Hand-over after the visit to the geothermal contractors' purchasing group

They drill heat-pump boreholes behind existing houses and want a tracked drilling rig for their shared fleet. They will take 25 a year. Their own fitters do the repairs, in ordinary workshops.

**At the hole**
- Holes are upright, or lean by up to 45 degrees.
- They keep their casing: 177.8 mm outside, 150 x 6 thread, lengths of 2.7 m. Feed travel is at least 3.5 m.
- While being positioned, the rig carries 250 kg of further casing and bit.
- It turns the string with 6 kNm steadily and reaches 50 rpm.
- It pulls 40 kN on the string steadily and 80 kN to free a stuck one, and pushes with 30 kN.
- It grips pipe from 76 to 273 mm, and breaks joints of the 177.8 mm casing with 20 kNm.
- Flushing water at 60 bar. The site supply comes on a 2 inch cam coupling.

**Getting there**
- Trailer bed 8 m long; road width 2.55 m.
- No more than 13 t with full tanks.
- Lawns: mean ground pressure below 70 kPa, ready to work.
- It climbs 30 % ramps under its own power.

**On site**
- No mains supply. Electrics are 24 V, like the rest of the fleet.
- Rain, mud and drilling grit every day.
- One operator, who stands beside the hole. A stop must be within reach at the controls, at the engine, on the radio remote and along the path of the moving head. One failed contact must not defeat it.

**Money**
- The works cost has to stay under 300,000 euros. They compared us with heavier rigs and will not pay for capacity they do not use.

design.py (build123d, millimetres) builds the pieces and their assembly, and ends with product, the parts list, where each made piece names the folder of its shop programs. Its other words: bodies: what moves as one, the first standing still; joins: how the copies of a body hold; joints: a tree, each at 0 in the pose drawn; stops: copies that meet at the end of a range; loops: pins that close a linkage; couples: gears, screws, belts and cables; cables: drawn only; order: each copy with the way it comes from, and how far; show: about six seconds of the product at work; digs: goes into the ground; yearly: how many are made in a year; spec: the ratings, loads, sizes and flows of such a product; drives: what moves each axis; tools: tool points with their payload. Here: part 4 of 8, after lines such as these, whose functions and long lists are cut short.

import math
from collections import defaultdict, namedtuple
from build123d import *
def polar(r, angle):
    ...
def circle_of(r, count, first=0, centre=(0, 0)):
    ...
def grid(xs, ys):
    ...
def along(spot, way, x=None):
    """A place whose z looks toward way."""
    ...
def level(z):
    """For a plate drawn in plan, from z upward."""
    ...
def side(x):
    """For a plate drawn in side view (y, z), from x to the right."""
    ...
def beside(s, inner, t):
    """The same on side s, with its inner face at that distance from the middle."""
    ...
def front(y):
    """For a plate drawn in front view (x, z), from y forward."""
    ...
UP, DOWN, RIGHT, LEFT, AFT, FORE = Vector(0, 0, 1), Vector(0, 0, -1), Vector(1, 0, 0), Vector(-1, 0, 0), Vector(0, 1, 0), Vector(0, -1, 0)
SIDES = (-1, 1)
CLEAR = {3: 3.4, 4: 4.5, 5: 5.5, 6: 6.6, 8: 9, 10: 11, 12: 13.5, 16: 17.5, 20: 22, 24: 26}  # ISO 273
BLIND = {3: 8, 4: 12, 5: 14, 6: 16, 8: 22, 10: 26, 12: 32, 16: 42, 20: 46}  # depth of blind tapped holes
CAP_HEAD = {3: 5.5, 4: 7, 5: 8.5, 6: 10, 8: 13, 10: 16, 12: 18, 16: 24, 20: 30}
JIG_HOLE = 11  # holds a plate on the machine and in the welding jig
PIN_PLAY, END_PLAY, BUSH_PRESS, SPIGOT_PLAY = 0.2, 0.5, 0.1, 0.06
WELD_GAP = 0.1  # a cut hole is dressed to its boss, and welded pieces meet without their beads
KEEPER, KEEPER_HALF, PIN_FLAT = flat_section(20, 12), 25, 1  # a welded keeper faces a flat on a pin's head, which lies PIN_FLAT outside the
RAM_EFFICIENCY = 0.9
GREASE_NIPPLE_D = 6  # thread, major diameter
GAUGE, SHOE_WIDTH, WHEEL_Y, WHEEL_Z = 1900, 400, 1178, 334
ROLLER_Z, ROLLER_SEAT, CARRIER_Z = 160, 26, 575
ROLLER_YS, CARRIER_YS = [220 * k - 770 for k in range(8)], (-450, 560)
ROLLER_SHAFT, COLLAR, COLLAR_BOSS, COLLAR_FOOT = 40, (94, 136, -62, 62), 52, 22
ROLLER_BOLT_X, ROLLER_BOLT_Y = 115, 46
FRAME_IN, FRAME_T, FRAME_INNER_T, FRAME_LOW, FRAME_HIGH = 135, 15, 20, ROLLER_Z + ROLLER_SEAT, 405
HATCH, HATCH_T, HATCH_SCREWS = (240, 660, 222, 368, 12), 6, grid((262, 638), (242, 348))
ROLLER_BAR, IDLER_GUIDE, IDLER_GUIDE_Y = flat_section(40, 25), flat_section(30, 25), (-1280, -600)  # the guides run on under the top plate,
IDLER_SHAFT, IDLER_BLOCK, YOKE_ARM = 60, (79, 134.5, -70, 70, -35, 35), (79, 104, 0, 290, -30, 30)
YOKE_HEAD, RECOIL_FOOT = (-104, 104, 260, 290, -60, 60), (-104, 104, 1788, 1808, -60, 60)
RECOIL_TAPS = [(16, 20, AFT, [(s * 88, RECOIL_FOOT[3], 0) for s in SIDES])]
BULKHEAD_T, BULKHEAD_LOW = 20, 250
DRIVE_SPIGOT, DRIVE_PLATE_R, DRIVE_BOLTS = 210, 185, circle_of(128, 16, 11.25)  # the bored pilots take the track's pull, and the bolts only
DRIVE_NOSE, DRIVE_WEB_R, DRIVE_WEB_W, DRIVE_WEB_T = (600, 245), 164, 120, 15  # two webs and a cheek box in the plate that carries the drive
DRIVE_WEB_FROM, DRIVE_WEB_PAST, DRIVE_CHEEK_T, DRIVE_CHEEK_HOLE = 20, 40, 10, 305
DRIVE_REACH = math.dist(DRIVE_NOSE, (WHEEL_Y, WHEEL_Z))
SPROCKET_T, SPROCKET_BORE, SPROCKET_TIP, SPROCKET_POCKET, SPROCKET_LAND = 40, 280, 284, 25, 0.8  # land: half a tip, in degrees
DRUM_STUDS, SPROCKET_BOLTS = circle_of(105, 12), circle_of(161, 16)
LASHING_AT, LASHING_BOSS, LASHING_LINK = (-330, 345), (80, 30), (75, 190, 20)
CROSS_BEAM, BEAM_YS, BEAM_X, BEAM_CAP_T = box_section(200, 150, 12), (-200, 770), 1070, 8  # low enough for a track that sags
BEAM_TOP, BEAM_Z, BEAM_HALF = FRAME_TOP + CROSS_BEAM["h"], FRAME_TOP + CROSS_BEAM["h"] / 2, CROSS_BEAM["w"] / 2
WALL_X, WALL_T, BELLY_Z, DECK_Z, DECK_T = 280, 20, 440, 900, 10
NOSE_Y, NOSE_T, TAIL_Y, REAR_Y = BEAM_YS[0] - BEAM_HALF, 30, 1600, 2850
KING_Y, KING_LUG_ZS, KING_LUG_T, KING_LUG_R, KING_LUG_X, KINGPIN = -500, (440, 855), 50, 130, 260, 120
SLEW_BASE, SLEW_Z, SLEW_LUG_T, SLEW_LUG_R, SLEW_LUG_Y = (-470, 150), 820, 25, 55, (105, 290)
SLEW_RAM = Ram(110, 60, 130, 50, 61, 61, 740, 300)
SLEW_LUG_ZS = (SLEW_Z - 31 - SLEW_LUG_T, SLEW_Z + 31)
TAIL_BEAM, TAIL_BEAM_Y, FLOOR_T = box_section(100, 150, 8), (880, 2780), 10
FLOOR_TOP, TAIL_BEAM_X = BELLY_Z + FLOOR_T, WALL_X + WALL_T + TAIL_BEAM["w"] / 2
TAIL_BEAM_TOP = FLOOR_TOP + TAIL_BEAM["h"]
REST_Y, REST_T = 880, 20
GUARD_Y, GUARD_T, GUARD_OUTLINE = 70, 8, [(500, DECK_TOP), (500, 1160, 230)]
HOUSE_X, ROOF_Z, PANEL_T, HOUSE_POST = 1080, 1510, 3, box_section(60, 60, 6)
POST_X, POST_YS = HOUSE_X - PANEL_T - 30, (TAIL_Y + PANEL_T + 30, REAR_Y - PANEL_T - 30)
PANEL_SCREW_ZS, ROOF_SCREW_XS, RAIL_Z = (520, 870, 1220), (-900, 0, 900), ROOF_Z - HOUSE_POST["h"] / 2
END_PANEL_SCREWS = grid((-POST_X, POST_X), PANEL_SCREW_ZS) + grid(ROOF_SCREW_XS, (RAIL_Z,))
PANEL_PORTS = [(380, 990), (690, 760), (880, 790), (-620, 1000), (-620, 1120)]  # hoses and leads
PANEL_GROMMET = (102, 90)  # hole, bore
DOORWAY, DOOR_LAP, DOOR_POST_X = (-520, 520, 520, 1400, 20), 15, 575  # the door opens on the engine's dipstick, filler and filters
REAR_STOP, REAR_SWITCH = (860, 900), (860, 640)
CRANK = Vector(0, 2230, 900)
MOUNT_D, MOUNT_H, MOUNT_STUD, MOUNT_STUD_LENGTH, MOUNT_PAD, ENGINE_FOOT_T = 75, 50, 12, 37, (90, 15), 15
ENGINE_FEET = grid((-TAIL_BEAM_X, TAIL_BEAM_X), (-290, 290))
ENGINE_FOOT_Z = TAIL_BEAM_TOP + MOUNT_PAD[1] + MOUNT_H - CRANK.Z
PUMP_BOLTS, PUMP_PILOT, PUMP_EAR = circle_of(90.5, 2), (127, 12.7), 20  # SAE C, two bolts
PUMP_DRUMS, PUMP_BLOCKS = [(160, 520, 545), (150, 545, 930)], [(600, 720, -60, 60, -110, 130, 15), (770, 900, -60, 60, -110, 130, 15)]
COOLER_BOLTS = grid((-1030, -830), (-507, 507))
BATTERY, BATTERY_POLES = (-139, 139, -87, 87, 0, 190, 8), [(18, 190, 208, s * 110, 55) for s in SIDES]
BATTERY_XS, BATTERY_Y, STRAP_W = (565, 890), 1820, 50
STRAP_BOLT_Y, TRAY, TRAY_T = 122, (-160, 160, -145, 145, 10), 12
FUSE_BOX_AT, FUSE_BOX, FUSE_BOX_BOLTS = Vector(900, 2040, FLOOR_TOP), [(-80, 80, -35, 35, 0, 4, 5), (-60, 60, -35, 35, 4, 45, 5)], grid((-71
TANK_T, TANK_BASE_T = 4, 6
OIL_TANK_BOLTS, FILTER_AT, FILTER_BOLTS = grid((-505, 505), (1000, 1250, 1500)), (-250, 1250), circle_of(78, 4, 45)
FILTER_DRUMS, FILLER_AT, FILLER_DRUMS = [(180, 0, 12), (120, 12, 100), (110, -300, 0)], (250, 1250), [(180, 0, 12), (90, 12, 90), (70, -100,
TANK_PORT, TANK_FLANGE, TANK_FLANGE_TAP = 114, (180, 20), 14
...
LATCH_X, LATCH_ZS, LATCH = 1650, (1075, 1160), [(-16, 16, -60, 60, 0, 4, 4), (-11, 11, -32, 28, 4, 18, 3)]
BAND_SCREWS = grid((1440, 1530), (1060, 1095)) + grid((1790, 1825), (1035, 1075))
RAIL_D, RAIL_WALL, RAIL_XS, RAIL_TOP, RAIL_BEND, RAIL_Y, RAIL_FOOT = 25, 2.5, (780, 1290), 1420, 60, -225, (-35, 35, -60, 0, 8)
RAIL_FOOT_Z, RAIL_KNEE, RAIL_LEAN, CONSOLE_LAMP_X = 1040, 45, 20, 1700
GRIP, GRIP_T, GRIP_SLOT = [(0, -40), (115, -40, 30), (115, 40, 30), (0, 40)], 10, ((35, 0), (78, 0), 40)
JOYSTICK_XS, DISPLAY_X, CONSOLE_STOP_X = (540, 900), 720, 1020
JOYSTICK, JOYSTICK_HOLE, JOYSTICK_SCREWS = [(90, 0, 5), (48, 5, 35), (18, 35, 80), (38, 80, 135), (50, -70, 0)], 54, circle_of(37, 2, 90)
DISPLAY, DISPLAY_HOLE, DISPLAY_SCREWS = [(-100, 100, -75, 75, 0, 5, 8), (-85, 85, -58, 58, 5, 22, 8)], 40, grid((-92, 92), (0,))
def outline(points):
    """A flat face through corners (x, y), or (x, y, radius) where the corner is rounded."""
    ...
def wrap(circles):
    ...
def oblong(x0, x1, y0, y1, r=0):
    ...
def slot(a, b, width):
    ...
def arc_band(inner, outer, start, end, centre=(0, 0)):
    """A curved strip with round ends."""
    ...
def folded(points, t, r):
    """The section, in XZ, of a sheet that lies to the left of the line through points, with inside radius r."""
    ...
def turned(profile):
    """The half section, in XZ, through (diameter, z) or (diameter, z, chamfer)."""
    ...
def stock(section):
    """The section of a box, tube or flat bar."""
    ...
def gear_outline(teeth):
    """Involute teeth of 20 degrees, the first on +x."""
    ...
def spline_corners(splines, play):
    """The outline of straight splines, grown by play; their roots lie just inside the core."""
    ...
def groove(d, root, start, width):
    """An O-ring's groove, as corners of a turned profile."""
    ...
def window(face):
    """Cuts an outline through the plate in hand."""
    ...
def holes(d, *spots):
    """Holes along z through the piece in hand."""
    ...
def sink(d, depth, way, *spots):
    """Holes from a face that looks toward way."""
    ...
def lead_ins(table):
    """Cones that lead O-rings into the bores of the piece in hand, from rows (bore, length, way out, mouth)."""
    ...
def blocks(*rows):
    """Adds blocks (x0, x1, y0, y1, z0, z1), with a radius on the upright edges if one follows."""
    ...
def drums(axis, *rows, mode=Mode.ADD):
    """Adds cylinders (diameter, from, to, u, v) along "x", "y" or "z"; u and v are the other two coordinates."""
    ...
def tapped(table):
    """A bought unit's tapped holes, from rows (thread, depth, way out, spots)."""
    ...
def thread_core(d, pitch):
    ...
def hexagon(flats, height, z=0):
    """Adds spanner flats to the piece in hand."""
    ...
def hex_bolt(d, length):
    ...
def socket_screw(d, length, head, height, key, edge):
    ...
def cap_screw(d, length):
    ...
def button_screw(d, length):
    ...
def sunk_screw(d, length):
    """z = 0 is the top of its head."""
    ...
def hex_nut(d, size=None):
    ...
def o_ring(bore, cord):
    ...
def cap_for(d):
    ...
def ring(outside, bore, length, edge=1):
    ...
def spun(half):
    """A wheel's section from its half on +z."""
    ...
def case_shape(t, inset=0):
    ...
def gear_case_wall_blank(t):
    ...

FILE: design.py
def make_gear_case_wall():
    """Its front face is z = CASE_GAP."""
    with BuildPart() as wall:
        add(gear_case_wall_blank(CASE_GAP))
        sink(12, BLIND[12], UP, *[(x, z, CASE_GAP) for x, z in COVER_SCREWS])
        sink(DOWEL[0], DOWEL[1] / 2, UP, *[(x, z, CASE_GAP) for x, z in COVER_DOWELS])
        holes(JIG_HOLE, *CASE_CLAMPS)
        sink(*CLAMP_WELL, UP, *[(x, z, CASE_GAP) for x, z in CASE_CLAMPS])
        with Locations(*[along((x, z, CASE_GAP - CLAMP_WELL[1]), DOWN) for x, z in CASE_CLAMPS]):
            Cone(CLAMP_WELL[0] / 2, 0, 0.3 * CLAMP_WELL[0], align=(Align.CENTER, Align.CENTER, Align.MIN), mode=Mode.SUBTRACT)  # the drill's point
    return wall.part


def gear_case_back_blank():
    with BuildPart() as back:
        add(case_shape(CASE_T))
        extrude(oblong(*CASE_BACK), CASE_T)
        holes(CARRIER_SPIGOT, (0, 0))
        holes(MOTOR_PILOT, PINION_AT)
        holes(IDLER_PIN_END, IDLER_AT)
        sink(16, CASE_TAP, DOWN, *CARRIER_BOLTS, *[(PINION_AT[0] + x, PINION_AT[1] + z) for x, z in MOTOR_BOLTS])
        sink(8, BLIND[8], DOWN, *JUNCTION_BOLTS)
        holes(PLUG_THREAD[0], *CASE_JIG, PICK_UP_AT)
        holes(JIG_HOLE, *CASE_CLAMPS)
        for s in SIDES:
            sink(20, BLIND[20], RIGHT * s, *[(s * HEAD_X, z, CASE_T / 2) for z in CASE_BOLT_ZS])
    return back.part


def make_gear_case_back():
    with BuildPart() as back:
        add(gear_case_back_blank())
        lead_ins(BACK_LEAD_INS)
    return back.part


def gear_case_cover_blank():
    with BuildPart() as cover:
        add(case_shape(CASE_T))
        holes(CARRIER_SPIGOT, (0, 0))
        holes(IDLER_PIN_END, IDLER_AT)
        sink(16, CASE_TAP, UP, *[(x, z, CASE_T) for x, z in CARRIER_BOLTS])
        holes(CLEAR[12], *COVER_SCREWS)
        holes(PLUG_THREAD[0], *CASE_JIG)
    return cover.part


def make_gear_case_cover():
    with BuildPart() as cover:
        add(gear_case_cover_blank())
        sink(DOWEL[0], DOWEL[1] / 2 + 1, DOWN, *COVER_DOWELS)
        sink(PINION_BEARING[0], PINION_POCKET, DOWN, PINION_AT)
        sink(BEARING_RELIEF[0], PINION_POCKET + BEARING_RELIEF[1], DOWN, PINION_AT)
        lead_ins(COVER_LEAD_INS)
    return cover.part


def make_case_dowel():
    with BuildPart() as dowel:
        revolve(turned([(0, 0), (DOWEL[0], 0, 1), (DOWEL[0], DOWEL[1], 1), (0, DOWEL[1])]), Axis.Z)
    return dowel.part


def case_plug(*more):
    with BuildPart() as plug:
        drums("z", (PLUG_THREAD[0], -PLUG_THREAD[1], 0), (PLUG_COLLAR[0], 0, PLUG_COLLAR[1]))
        hexagon(*PLUG_HEX, PLUG_COLLAR[1])
        drums("z", *more)
    return plug.part


def make_oil_plug():
    return case_plug()


def make_overflow_union():
    with BuildPart() as union:
        add(case_plug(OVERFLOW_STUB))
        holes(7, (0, 0))
    return union.part


def make_junction_box():
    with BuildPart() as box:
        blocks(*JUNCTION_BOX)
        holes(CLEAR[8], *JUNCTION_BOLTS)
    return box.part


def make_expansion_tank():
    with BuildPart() as vessel:
        blocks(EXPANSION_FOOT, EXPANSION_GLASS)
        drums("z", *EXPANSION_TANK)
        holes(CLEAR[8], *EXPANSION_BOLTS)
    return vessel.part


def make_lube_nozzle():
    with BuildPart() as nozzle:
        hexagon(*NOZZLE_HEX)
        drums("z", (NOZZLE_THREAD[0], -NOZZLE_THREAD[1], 0), NOZZLE_STUB)
        holes(4, (0, 0))
    return nozzle.part


def make_carrier_plug():
    return socket_screw(*NOZZLE_THREAD, *CARRIER_PLUG, 0.5)


def make_carrier_shim():
    with BuildPart() as shim:
        drums("z", (CARRIER_FLANGE[0] - 2, 0, CARRIER_SHIM_T))
        holes(CARRIER_SPIGOT + 1, (0, 0))
        holes(CLEAR[16], *CARRIER_BOLTS)
    return shim.part


def make_carrier_o_ring():
    return o_ring(*CARRIER_RING)


def make_bearing_carrier():
    """z = 0 is the face that looks into the case."""
    top, spigot = CARRIER_SEAT + CARRIER_FLANGE[1], CARRIER_SPIGOT - CARRIER_PLAY
    with BuildPart() as carrier:
        revolve(turned([(TAPER[1], 0, 1), (spigot, 0, 2), *groove(spigot, *CARRIER_GROOVE), (spigot, CARRIER_SEAT), (CARRIER_FLANGE[0], CARRIER_SEAT, 1), (CARRIER_FLANGE[0], top, 4), (SEAL_LIP, top, 3),
                        (SEAL_LIP, SEAL_Z + SEAL[2]), (SEAL[1], SEAL_Z + SEAL[2]), (SEAL[1], SEAL_Z, 1), (TAPER[1] - 16, SEAL_Z), (TAPER[1] - 16, TAPER[2]), (TAPER[1], TAPER[2])]), Axis.Z)
        holes(CLEAR[16], *CARRIER_BOLTS)
        sink(NOZZLE_THREAD[0], top - TAPER[2], UP, (*NOZZLE_AT, top))
    return carrier.part


def make_bearing_cone():
    with BuildPart() as cone:
        revolve(turned([(TAPER[0], 0, 2), (TAPER_RACE[0] - 0.1, 0), (TAPER_RACE[1] - 0.1, TAPER[2] - 1), (TAPER[0], TAPER[2] - 1, 1)]), Axis.Z)
    return cone.part


def make_bearing_cup():
    with BuildPart() as cup:
        revolve(turned([(TAPER_RACE[0], 0), (TAPER[1], 0, 1), (TAPER[1], TAPER[2], 2), (TAPER_RACE[1], TAPER[2]), (TAPER_RACE[1], TAPER[2] - 1)]), Axis.Z)
    return cup.part


def make_spindle_seal():
    with BuildPart() as seal:
        revolve(turned([(SEAL[0], 0), (SEAL[0] + 6, 0), (SEAL[0] + 6, SEAL[2] - 4), (SEAL[1] - 6, SEAL[2] - 4), (SEAL[1] - 6, 0), (SEAL[1], 0), (SEAL[1], SEAL[2], 1), (SEAL[0], SEAL[2])]), Axis.Z)
    return seal.part


def lock_ways(row):
    """Where the lock screws of a row look."""
    return [Vector(spot) for spot in circle_of(1, row[2], row[1])]

def dog_holes(row, mouth, thread=NOSE_THREAD, hole=DOG_HOLE):
    """Holes for a row's dogs in the thread in hand; mouth: where the mouth of its nut lies."""
    d, deep = hole
    for way in lock_ways(row):
        rim = way * (thread[0] / 2) + UP * (mouth + row[0])
        revolve(along(rim, way) * turned([(0, 1), (d, 1), (d, -deep), (0, -deep - 0.3 * d)]), Axis(rim, way), mode=Mode.SUBTRACT)


def spindle_blank():
    seat, half = SPINDLE_SEAT, GEAR_W / 2
    with BuildPart() as blank:
        revolve(turned([(SPINDLE_BORE, NOSE_AT - NOSE_LENGTH), (NOSE_THREAD[0], NOSE_AT - NOSE_LENGTH, 4), (NOSE_THREAD[0], NOSE_AT), (SEAL[0], NOSE_AT, 2), (SEAL[0], -BEARING_END), (seat, -BEARING_END, 1),
                        (seat, -CASE_GAP / 2), (SPINDLE_COLLAR, -CASE_GAP / 2, 1), (SPINDLE_COLLAR, -half, 1), (WHEEL_JOURNAL, -half), (WHEEL_JOURNAL, half - 1, 1), (seat, half - 1), (seat, BEARING_END, 1),
                        (SEAL[0], BEARING_END), (SEAL[0], TAIL_AT, 2), (TAIL_THREAD[0], TAIL_AT), (TAIL_THREAD[0], TAIL_AT + TAIL_LENGTH, 3), (SPINDLE_BORE, TAIL_AT + TAIL_LENGTH)]), Axis.Z)
    return blank.part


def make_spindle():
    wide, _, long, deep, _ = WHEEL_KEY
    with BuildPart() as spindle:
        add(spindle_blank())
        dog_holes(SPINDLE_LOCKS, NOSE_AT - BELL[1])
        dog_holes(SWIVEL_LOCKS, TAIL_AT, TAIL_THREAD, SWIVEL_DOG_HOLE)
        extrude(Plane.YZ.offset(WHEEL_SEAT / 2 - deep) * slot((0, (wide - long) / 2), (0, (long - wide) / 2), wide), deep + 1, mode=Mode.SUBTRACT)
    return spindle.part


def make_wheel_key():
    wide, high, long, _, _ = WHEEL_KEY
    with BuildPart() as key:
        extrude(slot((0, (wide - long) / 2), (0, (long - wide) / 2), wide - 0.02), high)
    return key.part


def make_wheel_spacer():
    return ring(SPINDLE_COLLAR, TAPER[0] + 0.2, (CASE_GAP - GEAR_W) / 2, 0.5)


def gear_blank(d, bore, hub=None):
    """hub: a shoulder and a journal on each side, as (diameter, reach past the teeth)."""
    face = GEAR_W / 2
    half = [(bore, face, 1)]
    if hub:
        (shoulder, step), (journal, reach) = hub
        half = [(bore, face + reach, 1), (journal, face + reach, 1), (journal, face + step), (shoulder, face + step), (shoulder, face)]
    with BuildPart() as blank:
        revolve(level(face) * spun([*half, (d, face)]), Axis.Z)
    return blank.part


def gear(teeth, bore, keyway=None, hub=None, splines=None):
    with BuildPart() as wheel:
        extrude(gear_outline(teeth), GEAR_W)
        holes(bore + 4, (0, 0))
        add(gear_blank(MODULE * (teeth - 3), bore, hub))  # the body, inside the roots of the teeth
        if keyway:
            window(oblong(0, bore / 2 + keyway[1], -keyway[0] / 2, keyway[0] / 2))
        if splines:
            window(outline(spline_corners(splines, 0.04)))
    return wheel.part


def make_spindle_wheel():
    return gear(WHEEL_TEETH, WHEEL_SEAT, (WHEEL_KEY[0], WHEEL_KEY[4]))


def make_idler_gear():
    return gear(IDLER_TEETH, IDLER_SEAT)


def make_pinion():
    return gear(PINION_TEETH, MOTOR_SPLINES.core, hub=PINION_HUB, splines=MOTOR_SPLINES)


def make_pinion_bearing_inner_ring():
    """Its rib, at z = 0, guides the rollers."""
    (_, bore, wide), race, rib = PINION_BEARING, PINION_RACE - 0.1, PINION_RIB_W - 0.1
    with BuildPart() as inner:
        revolve(turned([(bore, 0, 1), (PINION_RIBS[0], 0), (PINION_RIBS[0], rib), (race, rib), (race, wide, 1), (bore, wide, 1)]), Axis.Z)
    return inner.part


def make_pinion_bearing_outer_ring():
    """With its rollers."""
    (outside, _, wide), rib, ends = PINION_BEARING, PINION_RIBS[1], (PINION_RIB_W, PINION_BEARING[2] - PINION_RIB_W)
    with BuildPart() as outer:
        revolve(turned([(rib, 0), (outside, 0, 1), (outside, wide, 1), (rib, wide), (rib, ends[1]), (PINION_RACE, ends[1]), (PINION_RACE, ends[0]), (rib, ends[0])]), Axis.Z)
    return outer.part


def make_idler_bearing():
    return ring(*IDLER_BEARING, 0.6)


def make_idler_washer():
    """z = 0 faces the gear."""
    (outside, bore, thick), (well, deep) = IDLER_WASHER, WASHER_WELL
    with BuildPart() as washer:
        revolve(turned([(bore, 0, 0.5), (outside, 0, 0.5), (outside, thick, 0.5), (well, thick), (well, thick - deep), (bore, thick - deep)]), Axis.Z)
        holes(WASHER_OUTLET, *WASHER_OUTLETS)
        for way in (RIGHT, AFT, LEFT, FORE):
            sink(WASHER_INLET, (outside - well) / 2 + 1, way, way * (outside / 2) + UP * (thick - deep / 2))
    return washer.part


def make_idler_o_ring():
    return o_ring(*IDLER_RING)


def make_idler_pin():
    end, seat, d = CASE_GAP / 2 + CASE_T, CASE_GAP / 2 - IDLER_ROOM, IDLER_PIN_END - 0.08
    with BuildPart() as pin:
        revolve(spun([(0, end), (d, end, 1), *groove(d, *IDLER_GROOVE)[::-1], (d, seat), (IDLER_JOURNAL, seat, 1)]), Axis.Z)
    return pin.part


def make_rotation_motor():
    with BuildPart() as motor:
        drums("z", *MOTOR)
        extrude(Rot(0, 0, LOBE_ANGLE) * level(MOTOR_PORTS[4]) * oblong(*MOTOR_PORTS[:4], MOTOR_PORTS[6]), MOTOR_PORTS[5] - MOTOR_PORTS[4])
        sink(*BEARING_RELIEF, DOWN, (0, 0, MOTOR[0][1]))
        drums("z", (60.1, MOTOR[0][1], 101), [size + play for size, play in zip(MOTOR_COLLAR, (0.2, -0.1, 0.1))], *[(CLEAR[16], 0, MOTOR[1][2], x, y) for x, y in MOTOR_BOLTS], mode=Mode.SUBTRACT)
    return motor.part


def make_rotation_motor_shaft():
    tip, shoulder = MOTOR_SHAFT
    with BuildPart() as shaft:
        drums("z", (60, shoulder, 100), MOTOR_COLLAR, (MOTOR_SPLINES.core - 0.04, tip, shoulder))
        extrude(level(tip) * outline(spline_corners(MOTOR_SPLINES, -0.04)), shoulder - tip)
    return shaft.part


def drive_bell_blank():
    (d, length), mouth = BELL, NOSE_THREAD[0] + 2
    with BuildPart() as bell:
        revolve(turned([(mouth, 0), (d - 70, 0), (d - 20, 18), (d, 18, 3), (d, length, 14), (mouth, length), (mouth, length - 10), (NOSE_THREAD[0], length - 10), (NOSE_THREAD[0], 10), (mouth, 10)]), Axis.Z)
    return bell.part


def make_drive_bell():
    (well, deep), d, through = LOCK_WELL, LOCK_SCREW[0], (BELL[0] - NOSE_THREAD[0]) / 2 + 5
    hole = turned([(0, 1), (well, 1), (well, -deep), (d, 0.3 * (d - well) - deep), (d, -through), (0, -through)])
    with BuildPart() as bell:
        add(drive_bell_blank())
        for row in (ADAPTOR_LOCKS, SPINDLE_LOCKS):
            for way in lock_ways(row):
                rim = way * (BELL[0] / 2) + UP * row[0]
                revolve(along(rim, way) * hole, Axis(rim, way), mode=Mode.SUBTRACT)
    return bell.part


def dog_screw(d, length, dog, long):
    """The dog's shoulder is z = 0."""
    with BuildPart() as screw:
        drums("z", (dog, -long, 0), (d, 0, length - long))
        with BuildSketch(Plane.XY.offset(length - long)):
            RegularPolygon(d / 4, 6, major_radius=False)
        extrude(amount=-0.6 * d, mode=Mode.SUBTRACT)
    return screw.part


def make_lock_screw():
    return dog_screw(*LOCK_SCREW, *LOCK_DOG)


def make_swivel_lock_screw():
    return dog_screw(*SWIVEL_SCREW, *SWIVEL_DOG)


def make_saver_adaptor():
    (d, length), pin, nose = ADAPTOR, CASING_THREAD[0], NOSE_THREAD[0]
    with BuildPart() as adaptor:
        revolve(turned([(ADAPTOR_BORE, -JOINT_PIN), (pin, -JOINT_PIN, 4), (pin, 0), (d, 0, 2), (d, length, 2), (nose, length), (nose, length + NOSE_LENGTH, 4), (ADAPTOR_BORE, length + NOSE_LENGTH)]), Axis.Z)
        dog_holes(ADAPTOR_LOCKS, length)
    return adaptor.part


def socket(z, way):
    """The inside of a box thread whose mouth is at z, from the bore outward."""
    d, core, (mouth, thread, bore) = CASING_THREAD[0], thread_core(*CASING_THREAD), SOCKET
    return [(JOINT_BORE, z - way * bore), (core, z - way * bore), (core, z - way * thread), (d, z - way * thread), (d, z - way * mouth), (d + 2, z - way * mouth), (d + 2, z)]


def make_casing_box_end():
    d, length = BOX_END
    with BuildPart() as end:
        revolve(turned([(JOINT_BORE, 0), (CASING["d"], 0), (CASING["d"], length - 25), (d, length - 22), (d, length, 2), *socket(length, 1)[::-1]]), Axis.Z)
    return end.part


def make_casing_tube():
    with BuildPart() as tube:
        extrude(stock(CASING), CASING_LENGTH)
    return tube.part


def make_casing_pin_end():
    (d, length), pin = PIN_END, CASING_THREAD[0]
    with BuildPart() as end:
        revolve(turned([(JOINT_BORE, -JOINT_PIN), (pin, -JOINT_PIN, 4), (pin, 0), (d, 0, 2), (d, length, 2), (JOINT_BORE, length)]), Axis.Z)
    return end.part


def make_casing_shoe():
    (d, length), (wide, deep) = SHOE, SHOE_RECESS
    with BuildPart() as shoe:
        revolve(turned([(wide, 0), (d, 0, 6), (d, length - 25), (d - 14, length), *socket(length, 1)[::-1], *socket(deep - SOCKET[0], -1)[:-2], (wide, deep)]), Axis.Z)
    return shoe.part


def make_pilot_bit():
    """A smooth stepped tip with a flushing bore, for loose ground; a rock bit takes its place."""
    with BuildPart() as bit:
        revolve(turned(PILOT_BIT), Axis.Z)
    return bit.part


def make_swivel_stem():
    (flats, start), (outer, inner, deep), (d, _, end) = SWIVEL_FLATS, SWIVEL_GROOVE, SWIVEL_STEM[0]
    with BuildPart() as stem:
        drums("z", *SWIVEL_STEM)
        for s in SIDES:
            extrude(Rot(0, 0, SWIVEL_LOCKS[1]) * level(start) * oblong(-d, d, s * flats / 2, s * d), end - start, mode=Mode.SUBTRACT)
        sink(TAIL_THREAD[0], SWIVEL_SOCKET, DOWN, (0, 0, 0))
        sink(*SWIVEL_MOUTH, DOWN, (0, 0, 0))
        revolve(turned(groove(outer, inner, SWIVEL_SOCKET, deep)), Axis.Z, mode=Mode.SUBTRACT)
        holes(SPINDLE_BORE, (0, 0))
        tapped([(size, depth + 2, way, spots) for size, depth, way, spots in SWIVEL_TAPS])
    return stem.part


def make_swivel_o_ring():
    return o_ring(*SWIVEL_RING)


def make_swivel_buffer():
    (d, high), (stud, length) = BUFFER, BUFFER_STUD
    with BuildPart() as buffer:
        drums("z", (d, 0, high), (stud, -length, 0))
        sink(stud, BUFFER_TAP, UP, (0, 0, high))
    return buffer.part


def make_swivel_body():
    with BuildPart() as body:
        drums("z", *SWIVEL_BODY)
        blocks(SWIVEL_LEG, SWIVEL_FOOT)
        drums("z", (SWIVEL_STEM[1][0] + 0.1, 0, SWIVEL_STEM[1][2] + 1), (50, 0, SWIVEL_BODY[1][2]), mode=Mode.SUBTRACT)
        sink(CLEAR[10], SWIVEL_FOOT_T, AFT, *[(x, SWIVEL_SOLE, sum(SWIVEL_FOOT[4:]) / 2) for x in SWIVEL_BOLTS])
    return body.part


def make_speed_pick_up():
    with BuildPart() as sensor:
        hexagon(18, 8)
        drums("z", (PLUG_THREAD[0], -PICK_UP_REACH, 30))
    return sensor.part


def make_panel_post():
    with BuildPart() as post:
        extrude(stock(PANEL_POST), PANEL_POST_Z[1] - PANEL_POST_Z[0])
        sink(10, PANEL_POST["wall"], FORE, *[(0, -PANEL_POST["h"] / 2, z - PANEL_POST_Z[0]) for z in PANEL_BOLT_ZS])
        sink(8, PANEL_POST["wall"], AFT, *[(0, PANEL_POST["h"] / 2, EXPANSION_AT[1] + z - PANEL_POST_Z[0]) for _, z in EXPANSION_BOLTS])
    return post.part


def make_valve_panel():
    with BuildPart() as panel:
        extrude(oblong(*VALVE_PANEL), VALVE_PANEL_T)
        for d, (*_, spots) in zip((COUPLING[1][0] + 2, CLEAR[10]), HEAD_VALVE_TAPS):
            holes(d, *[(HEAD_VALVE_AT.X + x, HEAD_VALVE_AT.Z + z) for x, _, z in spots])
        holes(8, *HOOD_SCREWS)
        holes(CLEAR[10], *[(PANEL_POST_X, z) for z in PANEL_BOLT_ZS])
        holes(10, LAMP_AT)
    return panel.part


def make_head_valve_block():
    with BuildPart() as block:
        blocks(*HEAD_VALVE)
        tapped(HEAD_VALVE_TAPS)
        sink(14, 20, FORE, (LAMP_AT[0] - HEAD_VALVE_AT.X, 0, LAMP_AT[1] - HEAD_VALVE_AT.Z))
    return block.part


def make_quick_coupling():
    with BuildPart() as coupling:
        drums("z", *COUPLING)
        hexagon(*COUPLING_HEX)
    return coupling.part


def make_valve_hood():
    """Its face lies on z = 0, seen from the front; the top is folded back."""
    (left, low), (right, top) = HOOD_FACE[0], HOOD_FACE[3]
    with BuildPart() as hood:
        extrude(outline([(-x, min(z, top - 20)) for x, z in [*HOOD_FACE[:3], (right, top - 20), HOOD_FACE[4]]]), HOOD_T)
        extrude(Pos(-right, 0, 0) * Rot(0, 0, 90) * folded([(top - 20, 0), (top, 0), (top, HOOD_DEPTH)], HOOD_T, 6), right - left, dir=RIGHT)
        window(slot(*[(-x, z) for x, z in HOOD_SLOT[:2]], HOOD_SLOT[2]))
        holes(CLEAR[8], *[(-x, z) for x, z in HOOD_SCREWS])
    return hood.part


def lamp_case(stud):
    d, length, way, (spot,) = LAMP_STUDS[stud]
    with BuildPart() as case:
        blocks(LAMP_CASE, *[(x - 3, x + 3, -45, 45, 10, 25) for x in range(-40, 41, 16)])
        with Locations(along(spot, way)):
            Cylinder(20, 50, align=(Align.CENTER, Align.CENTER, Align.MIN))
            Cylinder(d / 2, length, align=(Align.CENTER, Align.CENTER, Align.MAX))
    return case.part


def make_head_lamp():
    return lamp_case("back")


def make_console_lamp():
    return lamp_case("foot")


def lamp_glass():
    with BuildPart() as glass:
        blocks(LAMP_GLASS)
    return glass.part


def make_head_lamp_glass():
    return lamp_glass()


def make_console_lamp_glass():
    return lamp_glass()


def make_hose_arm():
    with BuildPart() as arm:
        extrude(stock(HOSE_ARM), HOSE_ARM_END - HEAD_X - HEAD_SIDE_T)
    return arm.part


def make_hose_ring():
    with BuildPart() as plate:
        extrude(wrap([(*HOSE_RING_AT, HANGER[0]), (HOSE_ARM_END - 40, HOSE_ARM_Y, 22)]), HOSE_PLATE_T)
        holes(2 * HANGER[1], HOSE_RING_AT)
    return plate.part


def make_console_outrigger():
    with BuildPart() as beam:
        extrude(stock(OUTRIGGER), NOSE_Y - CONSOLE_AT[1] + 70)
    return beam.part


def make_console_column():
    (stem, _), (flange, thick), top = *COLUMN, COLUMN_TOP - COLUMN_FOOT
    end = top + STOP_DISC[1] + HUB[2] + END_PLAY
    with BuildPart() as column:
        revolve(turned([(0, 0), (stem, 0, 1), (stem, top - thick), (flange, top - thick, 2), (flange, top, 1), (CONSOLE_PIVOT - PIN_PLAY, top), (CONSOLE_PIVOT - PIN_PLAY, end, 1), (0, end)]), Axis.Z)
        sink(20, BLIND[20], UP, (0, 0, end))
        sink(STOP_SCREW[0], thick, UP, (*polar(STOP_R, CONSOLE_ANGLE + 180), top))
        sink(LOCK_HOLE, thick, UP, (*polar(STOP_R, CONSOLE_ANGLE + LOCK_ANGLE), top))
    return column.part


def make_console_lock_pin():
    with BuildPart() as pin:
        drums("z", *LOCK_PIN)
    return pin.part


def make_console_stop_disc():
    half, short = CAP_HEAD[STOP_SCREW[0]] / 2 + END_PLAY, math.degrees((END_PLAY - 0.1) / STOP_R)
    with BuildPart() as disc:
        drums("z", (STOP_DISC[0], 0, STOP_DISC[1]))
        holes(CONSOLE_PIVOT + 1, (0, 0))
        window(arc_band(STOP_R - half, STOP_R + half, 180 - CONSOLE_RANGE[1] + short, 180 - CONSOLE_RANGE[0] - short))
        holes(LOCK_HOLE, *[polar(STOP_R, LOCK_ANGLE - angle) for angle in range(CONSOLE_RANGE[0], CONSOLE_RANGE[1] + 1, LOCK_STEP)])
    return disc.part


def make_console_hub():
    with BuildPart() as hub:
        add(ring(*HUB))
        sink(GREASE_NIPPLE_D, HUB[0] / 2, RIGHT, (HUB[0] / 2, 0, HUB[2] / 2))
    return hub.part


def make_console_arm_saddle():
    """Fits the square arm to the round hub."""
    with BuildPart() as saddle:
        extrude(oblong(SADDLE_FROM, ARM_START, -CONSOLE_ARM["w"] / 2, CONSOLE_ARM["w"] / 2), CONSOLE_ARM["h"])
        holes(HUB[0] + WELD_GAP, (0, 0))
    return saddle.part


def make_console_arm():
    with BuildPart() as arm:
        extrude(stock(CONSOLE_ARM), ARM_END - ARM_START)
        sink(CLEAR[8], CONSOLE_ARM["wall"], AFT, *[(0, CONSOLE_ARM["h"] / 2, x - ARM_START) for x in DESK_BOLT_XS])
    return arm.part


def make_console_arm_cap():
    half = CONSOLE_ARM["w"] / 2 - 2
    with BuildPart() as cap:
        extrude(oblong(-half, half, -half, half, 10), ARM_CAP_T)
    return cap.part


def make_desk_pad():
    with BuildPart() as pad:
        drums("z", (DESK_PAD, 0, GASKET_GAP))
        holes(8, (0, 0))
    return pad.part


def make_console_grip():
    with BuildPart() as grip:
        extrude(outline(GRIP), GRIP_T)
        window(slot(*GRIP_SLOT))
    return grip.part


def console_line(high):
    (left, right), cut = CONSOLE_XS, CONSOLE_CHAMFER
    return [(left, high), (left, cut), (left + cut, 0), (right - cut, 0), (right, cut), (right, high)]


def console_face(high, holes_at=()):
    with BuildPart() as face:
        extrude(outline([(x, z, 6) if z < high else (x, z) for x, z in console_line(high)]), CONSOLE_T)
        if holes_at:
            holes(CLINCH_NUT[1][0], *holes_at)
    return face.part


def make_console_tray():
    high, half = CONSOLE_ZS[1] - CONSOLE_ZS[0], CONSOLE_ARM["w"] / 2
    with BuildPart() as tray:
        extrude(folded(console_line(high), CONSOLE_T, 3), CONSOLE_Y - CONSOLE_T, both=True)
        with Locations((0, 0, high)):
            Box(2 * ARM_END, 2 * half, 2 * CONSOLE_ARM["h"], mode=Mode.SUBTRACT)
        holes(GLAND[0][0] + 0.5, CONSOLE_INLET)
    return tray.part


def make_cable_gland():
    with BuildPart() as gland:
        hexagon(*GLAND_HEX)
        drums("z", *GLAND)
        holes(GLAND_BORE, (0, 0))
    return gland.part


def make_gland_nut():
    return hex_nut(GLAND[0][0], GLAND_NUT)


def make_clinch_nut():
    with BuildPart() as nut:
        drums("z", *CLINCH_NUT)
        holes(5, (0, 0))
    return nut.part


def make_console_tray_face():
    return console_face(CONSOLE_ZS[1] - CONSOLE_ZS[0])


def make_console_gasket():
    """Closed-cell EPDM, drawn at its free thickness."""
    with BuildPart() as gasket:
        extrude(oblong(*CONSOLE_XS, -CONSOLE_Y, CONSOLE_Y, 4), GASKET_T)
        window(oblong(CONSOLE_XS[0] + GASKET_W, CONSOLE_XS[1] - GASKET_W, GASKET_W - CONSOLE_Y, CONSOLE_Y - GASKET_W, 4))
    return gasket.part


def make_console_desk():
    with BuildPart() as desk:
        extrude(oblong(*CONSOLE_XS, -CONSOLE_Y, CONSOLE_Y, 6), CONSOLE_T)
        holes(CLEAR[8], *grid(DESK_BOLT_XS, (0,)))
        holes(PANEL_GROMMET[0], DESK_PORT)
    return desk.part


def make_console_band():
    """One long side and half of each end."""
    half, high = (CONSOLE_XS[1] - CONSOLE_XS[0]) / 2, (CONSOLE_ZS[2] - DESK_TOP) / 2
    with BuildPart() as band:
        extrude(folded([(-half, CONSOLE_Y), (-half, 0), (half, 0), (half, CONSOLE_Y)], CONSOLE_T, 3), high, both=True)
        holes(CLINCH_NUT[1][0], *[(s * (LATCH_X - sum(CONSOLE_XS) / 2), DESK_TOP + high - LATCH_ZS[0]) for s in SIDES])
        holes(CLEAR[5], *[(x - sum(CONSOLE_XS) / 2, DESK_TOP + high - z) for x, z in BAND_SCREWS])
    return band.part


def make_console_lid():
    """Drawn upside down, as it lies on the brake."""
    with BuildPart() as lid:
        extrude(folded(console_line(CONSOLE_ZS[3] - LID_Z), CONSOLE_T, 3), CONSOLE_Y - CONSOLE_T, both=True)
        holes(JOYSTICK_HOLE, *grid(JOYSTICK_XS, (0,)))
        holes(DISPLAY_HOLE, (DISPLAY_X, 0))
        holes(CLEAR[5], *[(x + u, v) for x in JOYSTICK_XS for u, v in JOYSTICK_SCREWS], *[(DISPLAY_X + u, v) for u, v in DISPLAY_SCREWS])
        holes(22.5, (CONSOLE_STOP_X, 0))
        holes(CLEAR[10], (CONSOLE_LAMP_X, 0))
    return lid.part


def make_console_lid_face():
    return console_face(CONSOLE_ZS[3] - LID_Z, [(x, CONSOLE_ZS[3] - LATCH_ZS[1]) for x in (LATCH_X, sum(CONSOLE_XS) - LATCH_X)])


def make_console_latch():
    with BuildPart() as latch:
        blocks(*LATCH)
        holes(CLEAR[5], *[(0, z - sum(LATCH_ZS) / 2) for z in LATCH_ZS])
    return latch.part


def make_console_rail():
    high, wide = RAIL_TOP - RAIL_FOOT_Z - RAIL_FOOT[4], RAIL_XS[1] - RAIL_XS[0]
    out = (high - RAIL_KNEE) * math.tan(math.radians(RAIL_LEAN))
    with BuildPart() as rail:
        with BuildLine(Plane.XZ) as path:
            FilletPolyline((0, 0), (0, RAIL_KNEE), (-out, high), (wide + out, high), (wide, RAIL_KNEE), (wide, 0), radius=RAIL_BEND)
        with BuildSketch():
            Circle(RAIL_D / 2)
            Circle(RAIL_D / 2 - RAIL_WALL, mode=Mode.SUBTRACT)
        sweep(path=path.line)
    return rail.part


def make_rail_foot():
    x0, x1, y0, y1, t = RAIL_FOOT
    with BuildPart() as foot:
        extrude(outline([(x0, y1), (x0, y0, 20), (x1, y0, 20), (x1, y1)]), t)
        holes(10.5, (0, RAIL_Y + CONSOLE_Y))
    return foot.part


def make_joystick():
    with BuildPart() as stick:
        drums("z", *JOYSTICK)
        holes(CLEAR[5], *JOYSTICK_SCREWS)
    return stick.part


def make_display():
    with BuildPart() as display:
        blocks(*DISPLAY)
        holes(CLEAR[5], *DISPLAY_SCREWS)
    return display.part


def make_bolt_m8x12():
    return hex_bolt(8, 12)


def make_bolt_m8x16():
    return hex_bolt(8, 16)


def make_bolt_m8x20():
    return hex_bolt(8, 20)


def make_bolt_m8x60():
    return hex_bolt(8, 60)


def make_bolt_m10x16():
    return hex_bolt(10, 16)


def make_bolt_m10x20():
    return hex_bolt(10, 20)


def make_bolt_m10x25():
    return hex_bolt(10, 25)


def make_bolt_m12x30():
    return hex_bolt(12, 30)


def make_bolt_m16x40():
    return hex_bolt(16, 40)


def make_bolt_m16x45():
    return hex_bolt(16, 45)


def make_bolt_m16x50():
    return hex_bolt(16, 50)


def make_bolt_m16x60():
    return hex_bolt(16, 60)


def make_bolt_m16x100():
    return hex_bolt(16, 100)


def make_bolt_m20x40():
    return hex_bolt(20, 40)


def make_bolt_m20x50():
    return hex_bolt(20, 50)


def make_bolt_m20x55():
    return hex_bolt(20, 55)


def make_bolt_m20x100():
    return hex_bolt(20, 100)


def make_button_screw_m5x10():
    return button_screw(5, 10)


def make_button_screw_m6x10():
    return button_screw(6, 10)


def make_button_screw_m8x12():
    return button_screw(8, 12)


def make_cap_screw_m3x6():
    return cap_screw(3, 6)


def make_cap_screw_m5x10():
    return cap_screw(5, 10)


def make_cap_screw_m5x12():
    return cap_screw(5, 12)


def make_cap_screw_m5x16():
    return cap_screw(5, 16)


def make_cap_screw_m6x12():
    return cap_screw(6, 12)


def make_cap_screw_m12x16():
    return cap_screw(12, 16)


def make_cap_screw_m12x55():
    return cap_screw(12, 55)


def make_cap_screw_m12x65():
    return cap_screw(12, 65)


def make_cap_screw_m16x40():
    return cap_screw(16, 40)


def make_cap_screw_m16x45():
    return cap_screw(16, 45)


def make_cap_screw_m16x50():
    return cap_screw(16, 50)


def make_cap_screw_m20x80():
    return cap_screw(20, 80)


def make_sunk_screw_m12x40():
    return sunk_screw(12, 40)


def make_nut_m5():
    return hex_nut(5)


def make_nut_m8():
    return hex_nut(8)


def make_nut_m10():
    return hex_nut(10)


def make_nut_m12():
    return hex_nut(12)


def make_nut_m16():
    return hex_nut(16)


def make_nut_m20():
    return hex_nut(20)


# ---- how it goes together
places, bodies = defaultdict(list), defaultdict(list)
joins, joints, stops, loops, couples, drives, cables = [], [], [], [], [], [], []

class Group:
    """Pieces that are put together in one frame, in order."""

    def __init__(self, name, body, frame=Location()):
        self.name, self.body, self.frame, self.steps = name, body, frame, []
        bodies[body] += []

    def point(self, spot):
        return (self.frame * Pos(Vector(spot))).position

    def way(self, way):
        return self.point(way) - self.frame.position

    def copy(self, piece, place, body=None):
        places[piece].append(self.frame * place)
        name = f"{piece}-{len(places[piece])}"
        bodies[body or self.body].append(name)
        return name

    def step(self, names, way, far):
        """way: the side that the pieces come from, or a list of straight moves from their place outward."""
        move = {"path": [self.way(leg) for leg in way]} if isinstance(way, list) else {"from": self.way(way), "travel": far}
        self.steps.append({"put": list(names), **(move if self.steps else {})})
        return names

    def put(self, piece, *at, way=UP, far=600, body=None, to=(), join="weld"):
        names = self.step([self.copy(piece, place, body) for place in at], way, far)
        joins.extend([name, other, join] for name in names for other in to)
        return names

    def unit(self, *parts, way=UP, far=600):
        """Parts (piece, place, body) that go in together, such as those of one bought unit."""
        return self.step([self.copy(*part) for part in parts], way, far)

    def take(self, group, way=UP, far=1500):
        self.steps.append({"group": group.name, "steps": group.steps})
        self.step([f"@{group.name}"], way, far)
        if len(self.steps) == 2:
            self.steps[-1] = {"put": [f"@{group.name}"]}

    def screw(self, size, way, spots, body=None, then=()):
        """Screws or nuts whose heads look toward way; then: the further moves that lead out of a corner."""
        far = 10 + (int(size.rpartition("x")[2]) if "x" in size else 20)
        return self.put(size, *[along(spot, way) for spot in spots], way=[way * far, *then] if then else way, far=far, body=body)

    def keeper(self, d, seat, way, flat, to):
        """The keeper of a pin whose head lies at seat, on a face that looks toward way."""
        spot = Vector(seat) + flat * (d / 2 + PIN_FLAT + END_PLAY + KEEPER["w"] / 2) + way * (KEEPER["h"] / 2)
        self.put("Pin keeper", along(spot, flat.cross(way), flat), way=way, far=100, to=to)

    def pin(self, piece, d, grip, middle, way, body=None, flat=None):
        """A headed pin that comes from way, with its cap and bolt on the far side; flat: where its keeper stands."""
        head, thick, bolt = cap_for(d)
        start = Vector(middle) + way * (grip + END_PLAY) / 2
        end = start - way * (grip + END_PLAY)
        names = self.put(piece, along(start, -way, flat), way=way, far=grip + 20, body=body)
        self.put(f"Pin cap {head}", along(end, -way), way=-way, far=30, body=body)
        self.screw("Bolt M20x40" if bolt == 20 else "Bolt M8x16", -way, [end - way * thick], body)
        return names

    def bushes(self, piece, boss, middle, way, length):
        for s in SIDES:
            self.put(piece, along(Vector(middle) + way * (s * length / 2), way * s), way=way * s, far=100, to=boss, join="press")

    def nipple(self, place, d, z=0):
        """A grease nipple on the +x side of a round piece that lies at place."""
        way = Plane(place).x_dir
        self.put("Grease nipple", along((place * Pos(d / 2, 0, z)).position, way), way=way, far=20)

    def collar(self, place, ring):
        """The rubber collar in a ring of the head's hoses; it gives their station there."""
        self.put("Hose collar", place, way=Plane(place).z_dir, far=30, to=ring, join="snap")
        return self.body, self.point((place * level(HOSE_PLATE_T / 2)).position), self.way(Plane(place).z_dir)

    def hanger(self, foot, out, to):
        """A hanger that reaches toward out, with its collar."""
        place = along(foot, out.cross(UP), out)
        return self.collar(place * Pos(*HANGER_AT), self.put("Hose hanger", place, way=out, to=to))

    def joint(self, name, kind, on, moves, at, axis, limits=None, **more):
        joints.append({"name": name, "type": kind, "on": on, "moves": moves, "at": self.point(at), "axis": self.way(axis), **({"range": limits} if limits else {}), **more})

    def ram(self, piece, name, ram, base, tip, axis, on, moves, way, far=600):
        """A cylinder between two pins (tip in the product's frame), with its hinge, its slide and the loop that it closes."""
        base, tip = Vector(base), (self.frame.inverse() * Pos(tip)).position
        line = (tip - base).normalized()
        out, place = (tip - base).length - ram.closed, along(base, line.cross(axis), line)
        names = self.unit((f"{piece} barrel", place, f"{name} barrel"), (f"{piece} rod", place * Pos(out, 0, 0), f"{name} rod"), way=way, far=far)
        self.joint(f"{name} trunnion", "hinge", on, f"{name} barrel", base, axis)
        self.joint(f"{name} stroke", "slide", f"{name} barrel", f"{name} rod", tip, line, [-out, ram.stroke - out])
        loops.append({"between": [f"{name} rod", moves], "at": self.point(tip), "axis": self.way(axis)})
        rams[name] = (ram, self.frame * place)
        return names


def drive(joint, by, rated, peak, speed, brake=True):
    drives.append({"joint": joint, "by": by, "rated": round(rated), "peak": round(peak), "speed": speed, "brake": brake})


def ram_drive(joint, by, force, levers, speed):
    """levers, in metres: where the load is greatest, and the longest."""
    drive(joint, by, RAM_EFFICIENCY * force * levers[0], force * levers[1], speed)


rams = {}
rig = Group("rig", "chassis")


def track_frame(s, hand):
    """The welded frame on side s; it gives the top plate that the cross beams stand on."""
    g = Group(f"{hand} track frame", "chassis", Pos(s * GAUGE / 2, 0, 0))
    top = g.put("Track frame top plate", level(FRAME_HIGH))
    walls = {}
    for k, piece, t, way in ((s, "Track frame outer plate", FRAME_T, DOWN), (-s, "Track frame inner plate", FRAME_INNER_T, RIGHT * -s)):
        wall = Group(f"{hand} {piece.lower()} with guides", "chassis", g.frame)
        walls[k] = wall.put(piece, beside(k, FRAME_IN, t), to=top)
        for z in (WHEEL_Z + u * (IDLER_BLOCK[5] + END_PLAY + IDLER_GUIDE["h"] / 2) for u in SIDES):
            wall.put("Idler guide", along((k * (FRAME_IN - IDLER_GUIDE["w"] / 2), IDLER_GUIDE_Y[0], z), AFT), way=RIGHT * -k, to=walls[k])
        g.take(wall, way, 600)
    housing, webs, inboard = Group(f"{hand} drive housing", "chassis", g.frame), [], FRAME_IN + FRAME_INNER_T
    seat = housing.put("Drive housing plate", beside(-s, FRAME_IN, FRAME_INNER_T), to=top + walls[-s])
    for u in SIDES:
        slope = math.atan2(WHEEL_Z - DRIVE_NOSE[1], WHEEL_Y - DRIVE_NOSE[0]) + u * math.asin(DRIVE_WEB_R / DRIVE_REACH)
        run = Vector(0, math.cos(slope), math.sin(slope))
        webs += housing.put("Drive housing web", along((-s * (inboard + DRIVE_WEB_W / 2), *DRIVE_NOSE), RIGHT.cross(run) * u, run), way=RIGHT * -s, to=seat)
    housing.put("Drive housing cheek", beside(-s, inboard + DRIVE_WEB_W, DRIVE_CHEEK_T), way=RIGHT * -s, to=webs)
    g.take(housing, RIGHT * -s, 600)
    g.put("Track frame bulkhead", front(RECOIL_FOOT[3] - WHEEL_Y + BULKHEAD_T), way=DOWN, to=top + walls[s] + seat)
    for k, wall in walls.items():
        g.put("Roller bar", along((k * ROLLER_BOLT_X, 0, FRAME_LOW + ROLLER_BAR["h"] / 2), AFT), way=DOWN, to=wall + seat * (k != s))
        g.put("Carrier post", *[Pos(0, y, 0) * side(k * ROLLER_BOLT_X - ROLLER_BAR["w"] / 2) for y in CARRIER_YS], to=top)
    return g, top


def running_gear(s, hand):
    g, out = Group(f"{hand} running gear", "chassis", Pos(s * GAUGE / 2, 0, 0)), RIGHT * s
    g.steps = rig.steps
    idler = g.unit(("Idler yoke", Pos(0, -WHEEL_Y, WHEEL_Z) * Rot(0, 90 - 90 * s, 0)), ("Idler wheel", along((0, -WHEEL_Y, WHEEL_Z), RIGHT), f"{hand} idler"), way=FORE, far=2000)
    g.screw("Bolt M16x40", AFT, [(x, y - WHEEL_Y + BULKHEAD_T, WHEEL_Z) for x, y, _ in RECOIL_TAPS[0][3]])
    g.joint(f"{hand} idler", "hinge", "chassis", f"{hand} idler", (0, -WHEEL_Y, WHEEL_Z), RIGHT)
    for k, (y, z, way) in enumerate([(y, ROLLER_Z, DOWN) for y in ROLLER_YS] + [(y, CARRIER_Z, UP) for y in CARRIER_YS], 1):
        name = f"{hand} roller {k}"
        g.unit(("Roller shaft", along((0, y, z), -way)), ("Roller shell", along((0, y, z), RIGHT), name), way=[way * 55, out * 600] if way == UP else way, far=300)
        for v in SIDES:
            seats = [Vector(u * ROLLER_BOLT_X, y + v * ROLLER_BOLT_Y, z) - way * (ROLLER_SEAT - COLLAR_FOOT) for u in SIDES]
            g.screw("Bolt M16x45", way, seats, then=[AFT * (v * 50), out * 600] if way == UP else ())
        g.joint(name, "hinge", "chassis", name, (0, y, z), RIGHT)
    hub, body = along((0, WHEEL_Y, WHEEL_Z), out), f"{hand} sprocket"
    final = g.unit(("Final drive motor", hub), ("Final drive drum", hub, body), way=out)
    g.screw("Bolt M16x40", -out, [(-s * (FRAME_IN + FRAME_INNER_T), WHEEL_Y + y, WHEEL_Z + z) for y, z in DRIVE_BOLTS], then=[-out * 200])
    sprocket = g.put("Sprocket", hub * level(-SPROCKET_T / 2), way=out, body=body)
    g.screw("Bolt M16x60", out, [(s * SPROCKET_T / 2, WHEEL_Y + y, WHEEL_Z + z) for y, z in SPROCKET_BOLTS], body)
    g.joint(f"{hand} track", "hinge", "chassis", body, (0, WHEEL_Y, WHEEL_Z), RIGHT)
    drive(f"{hand} track", final, 15000, 22500, 170)
    g.put("Tensioner hatch", beside(s, FRAME_IN + FRAME_T, HATCH_T), way=out)
    g.screw("Bolt M8x16", out, [(s * (FRAME_IN + FRAME_T + HATCH_T), y, z) for y, z in HATCH_SCREWS])
    seat = Vector(-s * (FRAME_IN + FRAME_INNER_T), *LASHING_AT)
    g.put("Lashing ring", along(seat, -out, AFT * -s), way=-out, far=100)
    g.screw("Bolt M20x50", -out, [seat - out * LASHING_BOSS[1]])
    track = [g.copy("Track chain", side(0))]
    g.steps.append({"put": track, "in_place": "wound"})  # laid round the wheels and shut with its master pin
    couples.append({"follows": f"{hand} idler", "drive": f"{hand} track", "between": [idler[1], sprocket[0]], "belt": track[0]})


frame = Group("chassis weldment", "chassis")
beams = frame.put("Cross beam", along((0, BEAM_YS[0], BEAM_Z), RIGHT))
walls = {s: frame.put("Chassis wall", beside(s, WALL_X, WALL_T), to=beams) for s in SIDES}
beams += frame.put("Cross beam", along((0, BEAM_YS[1], BEAM_Z), RIGHT), way=DOWN, to=walls[-1] + walls[1])
frame.put("Fuel tank bearer", *[along((0, y, BEAM_TOP - FUEL_BEARER["h"] / 2), RIGHT) for y in FUEL_BEARER_YS], to=walls[-1] + walls[1])
nose = frame.put("Nose plate", front(NOSE_Y), way=FORE, to=walls[-1] + walls[1] + beams[:1])
for z in KING_LUG_ZS:
    lug = frame.put("Kingpin lug", level(z), way=FORE, to=nose)
frame.keeper(KINGPIN, (0, KING_Y, KING_LUG_ZS[1] + KING_LUG_T), UP, AFT, lug)
for z in SLEW_LUG_ZS:
    lug = frame.put("Slew base lug", level(z), way=LEFT, to=walls[-1])
    frame.put("Chassis tie", level(z), to=walls[-1] + walls[1])
frame.keeper(SLEW_RAM.pin, (*SLEW_BASE, SLEW_LUG_ZS[1] + SLEW_LUG_T), UP, RIGHT, lug)
tails = []
for s, hand in zip(SIDES, ("left", "right")):
    tails += frame.put("Tail beam", along((s * TAIL_BEAM_X, TAIL_BEAM_Y[0], FLOOR_TOP + TAIL_BEAM["h"] / 2), AFT), way=RIGHT * s, to=walls[s])
    frame.put("Engine mount pad", *[Pos(x, CRANK.Y + y, TAIL_BEAM_TOP) for x, y in ENGINE_FEET if x * s > 0], to=tails[-1:])
    for y, beam in zip(BEAM_YS, beams):
        frame.put("Cross beam cap", along((s * BEAM_X, y, BEAM_Z), RIGHT * s), way=RIGHT * s, to=[beam])
    track, top = track_frame(s, hand)
    frame.take(track, DOWN)
    joins += [[top[0], beam, "weld"] for beam in beams]
floor = frame.put("Engine floor", level(BELLY_Z), way=DOWN, to=tails)
frame.put("Battery tray", *[Pos(x, BATTERY_Y, FLOOR_TOP) for x in BATTERY_XS], to=floor)
for y, turns, end in zip(POST_YS, ((180, 270), (90, 0)), (1, -1)):
    posts = frame.put("Housing post", *[Pos(s * POST_X, y, FLOOR_TOP) * Rot(0, 0, turn) for s, turn in zip(SIDES, turns)], to=floor)
    rail = frame.put("Housing rail", along((0, y, RAIL_Z), RIGHT * end, AFT * end), to=posts)
for s, piece in zip(SIDES, ("Door hinge post", "Door lock post")):
    frame.put(piece, Pos(s * DOOR_POST_X, POST_YS[1], FLOOR_TOP), way=AFT, to=floor + rail)
arms = []
for y, beam in zip(BEAM_YS, beams):
    leg = frame.put("Pump stand leg", Pos(STAND_X - 15, y, BEAM_TOP), to=[beam])
    arms += frame.put("Pump stand arm", along((STAND_END, y, STAND_Z + STAND["h"] / 2), RIGHT), to=leg)
table = frame.put("Pump table", level(TABLE_TOP - TABLE_T), to=arms)
pole = frame.put("Beacon pole", Pos(*BEACON_AT, TABLE_TOP), to=table)
frame.put("Beacon seat", Pos(*BEACON_AT, BEACON_Z - BEACON_SEAT[1]), to=pole)
outrigger = frame.put("Console outrigger", along((CONSOLE_AT[0], NOSE_Y, BEAM_Z), FORE), way=FORE, to=beams[:1])
column = frame.put("Console column", Pos(*CONSOLE_AT, COLUMN_FOOT), to=outrigger)


def tank(kind, size, z, ports):
    """A welded tank whose base lies at z; it gives the height of its flanges."""
    g = Group(f"{kind.lower()} tank", "chassis", level(z))
    base = g.put(f"{kind} tank base", level(0))
    if kind == "Oil":
        g.put("Oil tank baffle", level(TANK_BASE_T) * side(-TANK_T / 2), to=base)
    shell = g.put(f"{kind} tank shell", Pos(0, (size[1] + size[2]) / 2, TANK_BASE_T + size[3]) * Rot(180, 0, 0), to=base)
    for y, way in ((size[1] + TANK_END_IN + TANK_T, FORE), (size[2] - TANK_END_IN, AFT)):
        end = g.put("Oil tank outlet end" if kind == "Oil" and way == AFT else f"{kind} tank end", level(TANK_BASE_T) * front(y), way=way, to=base + shell)
    if kind == "Oil":
        g.put("Oil tank outlet", along((OUTLET_AT[0], OUTLET_YS[0], OUTLET_AT[1] - z), AFT), way=AFT, to=end)
    g.put("Tank flange", *[Pos(*at, TANK_BASE_T + size[3]) for at in ports], to=shell)
    return g, z + TANK_BASE_T + size[3] + TANK_FLANGE[1]


def tank_top(piece, at, z):
    rig.put(piece, Pos(*at, z))
    rig.screw("Bolt M8x20", UP, [(at[0] + x, at[1] + y, z + FILTER_DRUMS[0][2]) for x, y in FILTER_BOLTS])


deck = frame.put("Deck", level(DECK_Z), to=walls[-1] + walls[1])
frame.put("Valve guard", front(GUARD_Y), to=deck)
frame.put("Mast rest", front(REST_Y), to=deck)
rig.take(frame)
for s, hand in zip(SIDES, ("left", "right")):
    running_gear(s, hand)
fuel, fuel_top = tank("Fuel", FUEL_TANK, BEAM_TOP, [FUEL_FILLER_AT])
rig.take(fuel, AFT, 2800)
rig.screw("Bolt M10x20", UP, [(x, y, BEAM_TOP + TANK_BASE_T) for x, y in FUEL_TANK_BOLTS])
tank_top("Fuel filler", FUEL_FILLER_AT, fuel_top)
rig.put("Drain plug", along((*FUEL_DRAIN, BEAM_TOP), DOWN), way=DOWN, far=200)

rig.put("Engine mount", *[Pos(x, CRANK.Y + y, TAIL_BEAM_TOP + MOUNT_PAD[1]) for x, y in ENGINE_FEET], far=100)
rig.put("Fuse box", Pos(FUSE_BOX_AT), far=100)
rig.screw("Cap screw M6x12", UP, [FUSE_BOX_AT + Vector(x, y, FUSE_BOX[0][5]) for x, y in FUSE_BOX_BOLTS])
rig.put("Diesel engine", Pos(CRANK), far=1200)
rig.screw("Nut M12", UP, [(x, CRANK.Y + y, CRANK.Z + ENGINE_FOOT_Z + ENGINE_FOOT_T) for x, y in ENGINE_FEET])
rig.put("Cooler", Pos(CRANK), way=LEFT)
rig.screw("Bolt M10x20", UP, [(x, CRANK.Y + y, FLOOR_TOP + 10) for x, y in COOLER_BOLTS])
rig.put("Main pump", Pos(CRANK), way=RIGHT, far=700)
rig.screw("Cap screw M16x45", RIGHT, [CRANK + Vector(PUMP_DRUMS[0][2], y, z) for y, z in PUMP_BOLTS])
for x in BATTERY_XS:
    rig.put("Battery", Pos(x, BATTERY_Y, FLOOR_TOP), way=[UP * 20, RIGHT * 800])
    rig.put("Battery strap", Pos(x, BATTERY_Y, FLOOR_TOP + BATTERY[5] + PANEL_T) * Rot(180, 0, 90), way=[UP * 220, RIGHT * 700])
    rig.screw("Bolt M8x12", UP, [(x, BATTERY_Y + s * STRAP_BOLT_Y, FLOOR_TOP + TRAY_T + PANEL_T) for s in SIDES])

panel = rig.put("Housing front panel", front(TAIL_Y + PANEL_T), far=1200)
rig.put("Panel grommet", *[along((x, TAIL_Y, z), AFT) for x, z in PANEL_PORTS], way=FORE, far=30, to=panel, join="snap")
rig.screw("Button screw M6x10", FORE, [(x, TAIL_Y, z) for x, z in END_PANEL_SCREWS])
rig.put("Pilot valve block", Pos(PILOT_AT), way=[FORE * 20, UP * 600])
rig.screw("Bolt M8x12", AFT, [PILOT_AT + Vector(spot) + AFT * PANEL_T for spot in PILOT_TAPS[0][3]], then=[AFT * 70, UP * 600])
cabinet = Group("cabinet", "chassis", along(CABINET_AT, FORE))
cabinet.steps = rig.steps
cabinet.put("Cabinet", level(0))
cabinet.screw("Bolt M8x20", UP, [(x, y, CABINET_WALL) for x, y in CABINET_BOLTS])
cabinet.screw("Nut M8", DOWN, [(x, y, -PANEL_T) for x, y in CABINET_BOLTS])
cabinet.put("Controller", Pos(*CONTROLLER_AT, CABINET_WALL))
cabinet.put("Radio receiver", Pos(*RADIO_AT, CABINET_WALL))
cabinet.put("Fuse block", Pos(*FUSES_AT, CABINET_WALL))
cabinet.screw("Cap screw M5x10", UP, [(x, y, z + CONTROLLER[0][5]) for x, y, z in CABINET_TAPS[0][3]])
cabinet.put("Stop relay board", Pos(*BOARD_AT, CABINET_WALL + STANDOFF[1]))
cabinet.screw("Cap screw M3x6", UP, [(x, y, z + BOARD_T) for x, y, z in CABINET_TAPS[1][3]])
cabinet.put("Cabinet lid", level(CABINET[5]))
cabinet.screw("Cap screw M5x12", UP, [(x, y, z + CABINET_WALL) for x, y, z in CABINET_TAPS[2][3]])
rear = Group("rear wall", "chassis")
rear_panel = rear.put("Housing rear panel", front(REAR_Y))
rear.put("Stop button", along((REAR_STOP[0], REAR_Y, REAR_STOP[1]), AFT), way=AFT, far=100)
rear.put("Ring nut", along((REAR_STOP[0], REAR_Y - PANEL_T, REAR_STOP[1]), FORE), way=FORE, far=80)
rear.put("Battery switch", along((REAR_SWITCH[0], REAR_Y - PANEL_T, REAR_SWITCH[1]), AFT), way=FORE, far=80)
rear.put("Ring nut", along((REAR_SWITCH[0], REAR_Y, REAR_SWITCH[1]), AFT), way=AFT, far=80)
rig.take(rear, AFT)
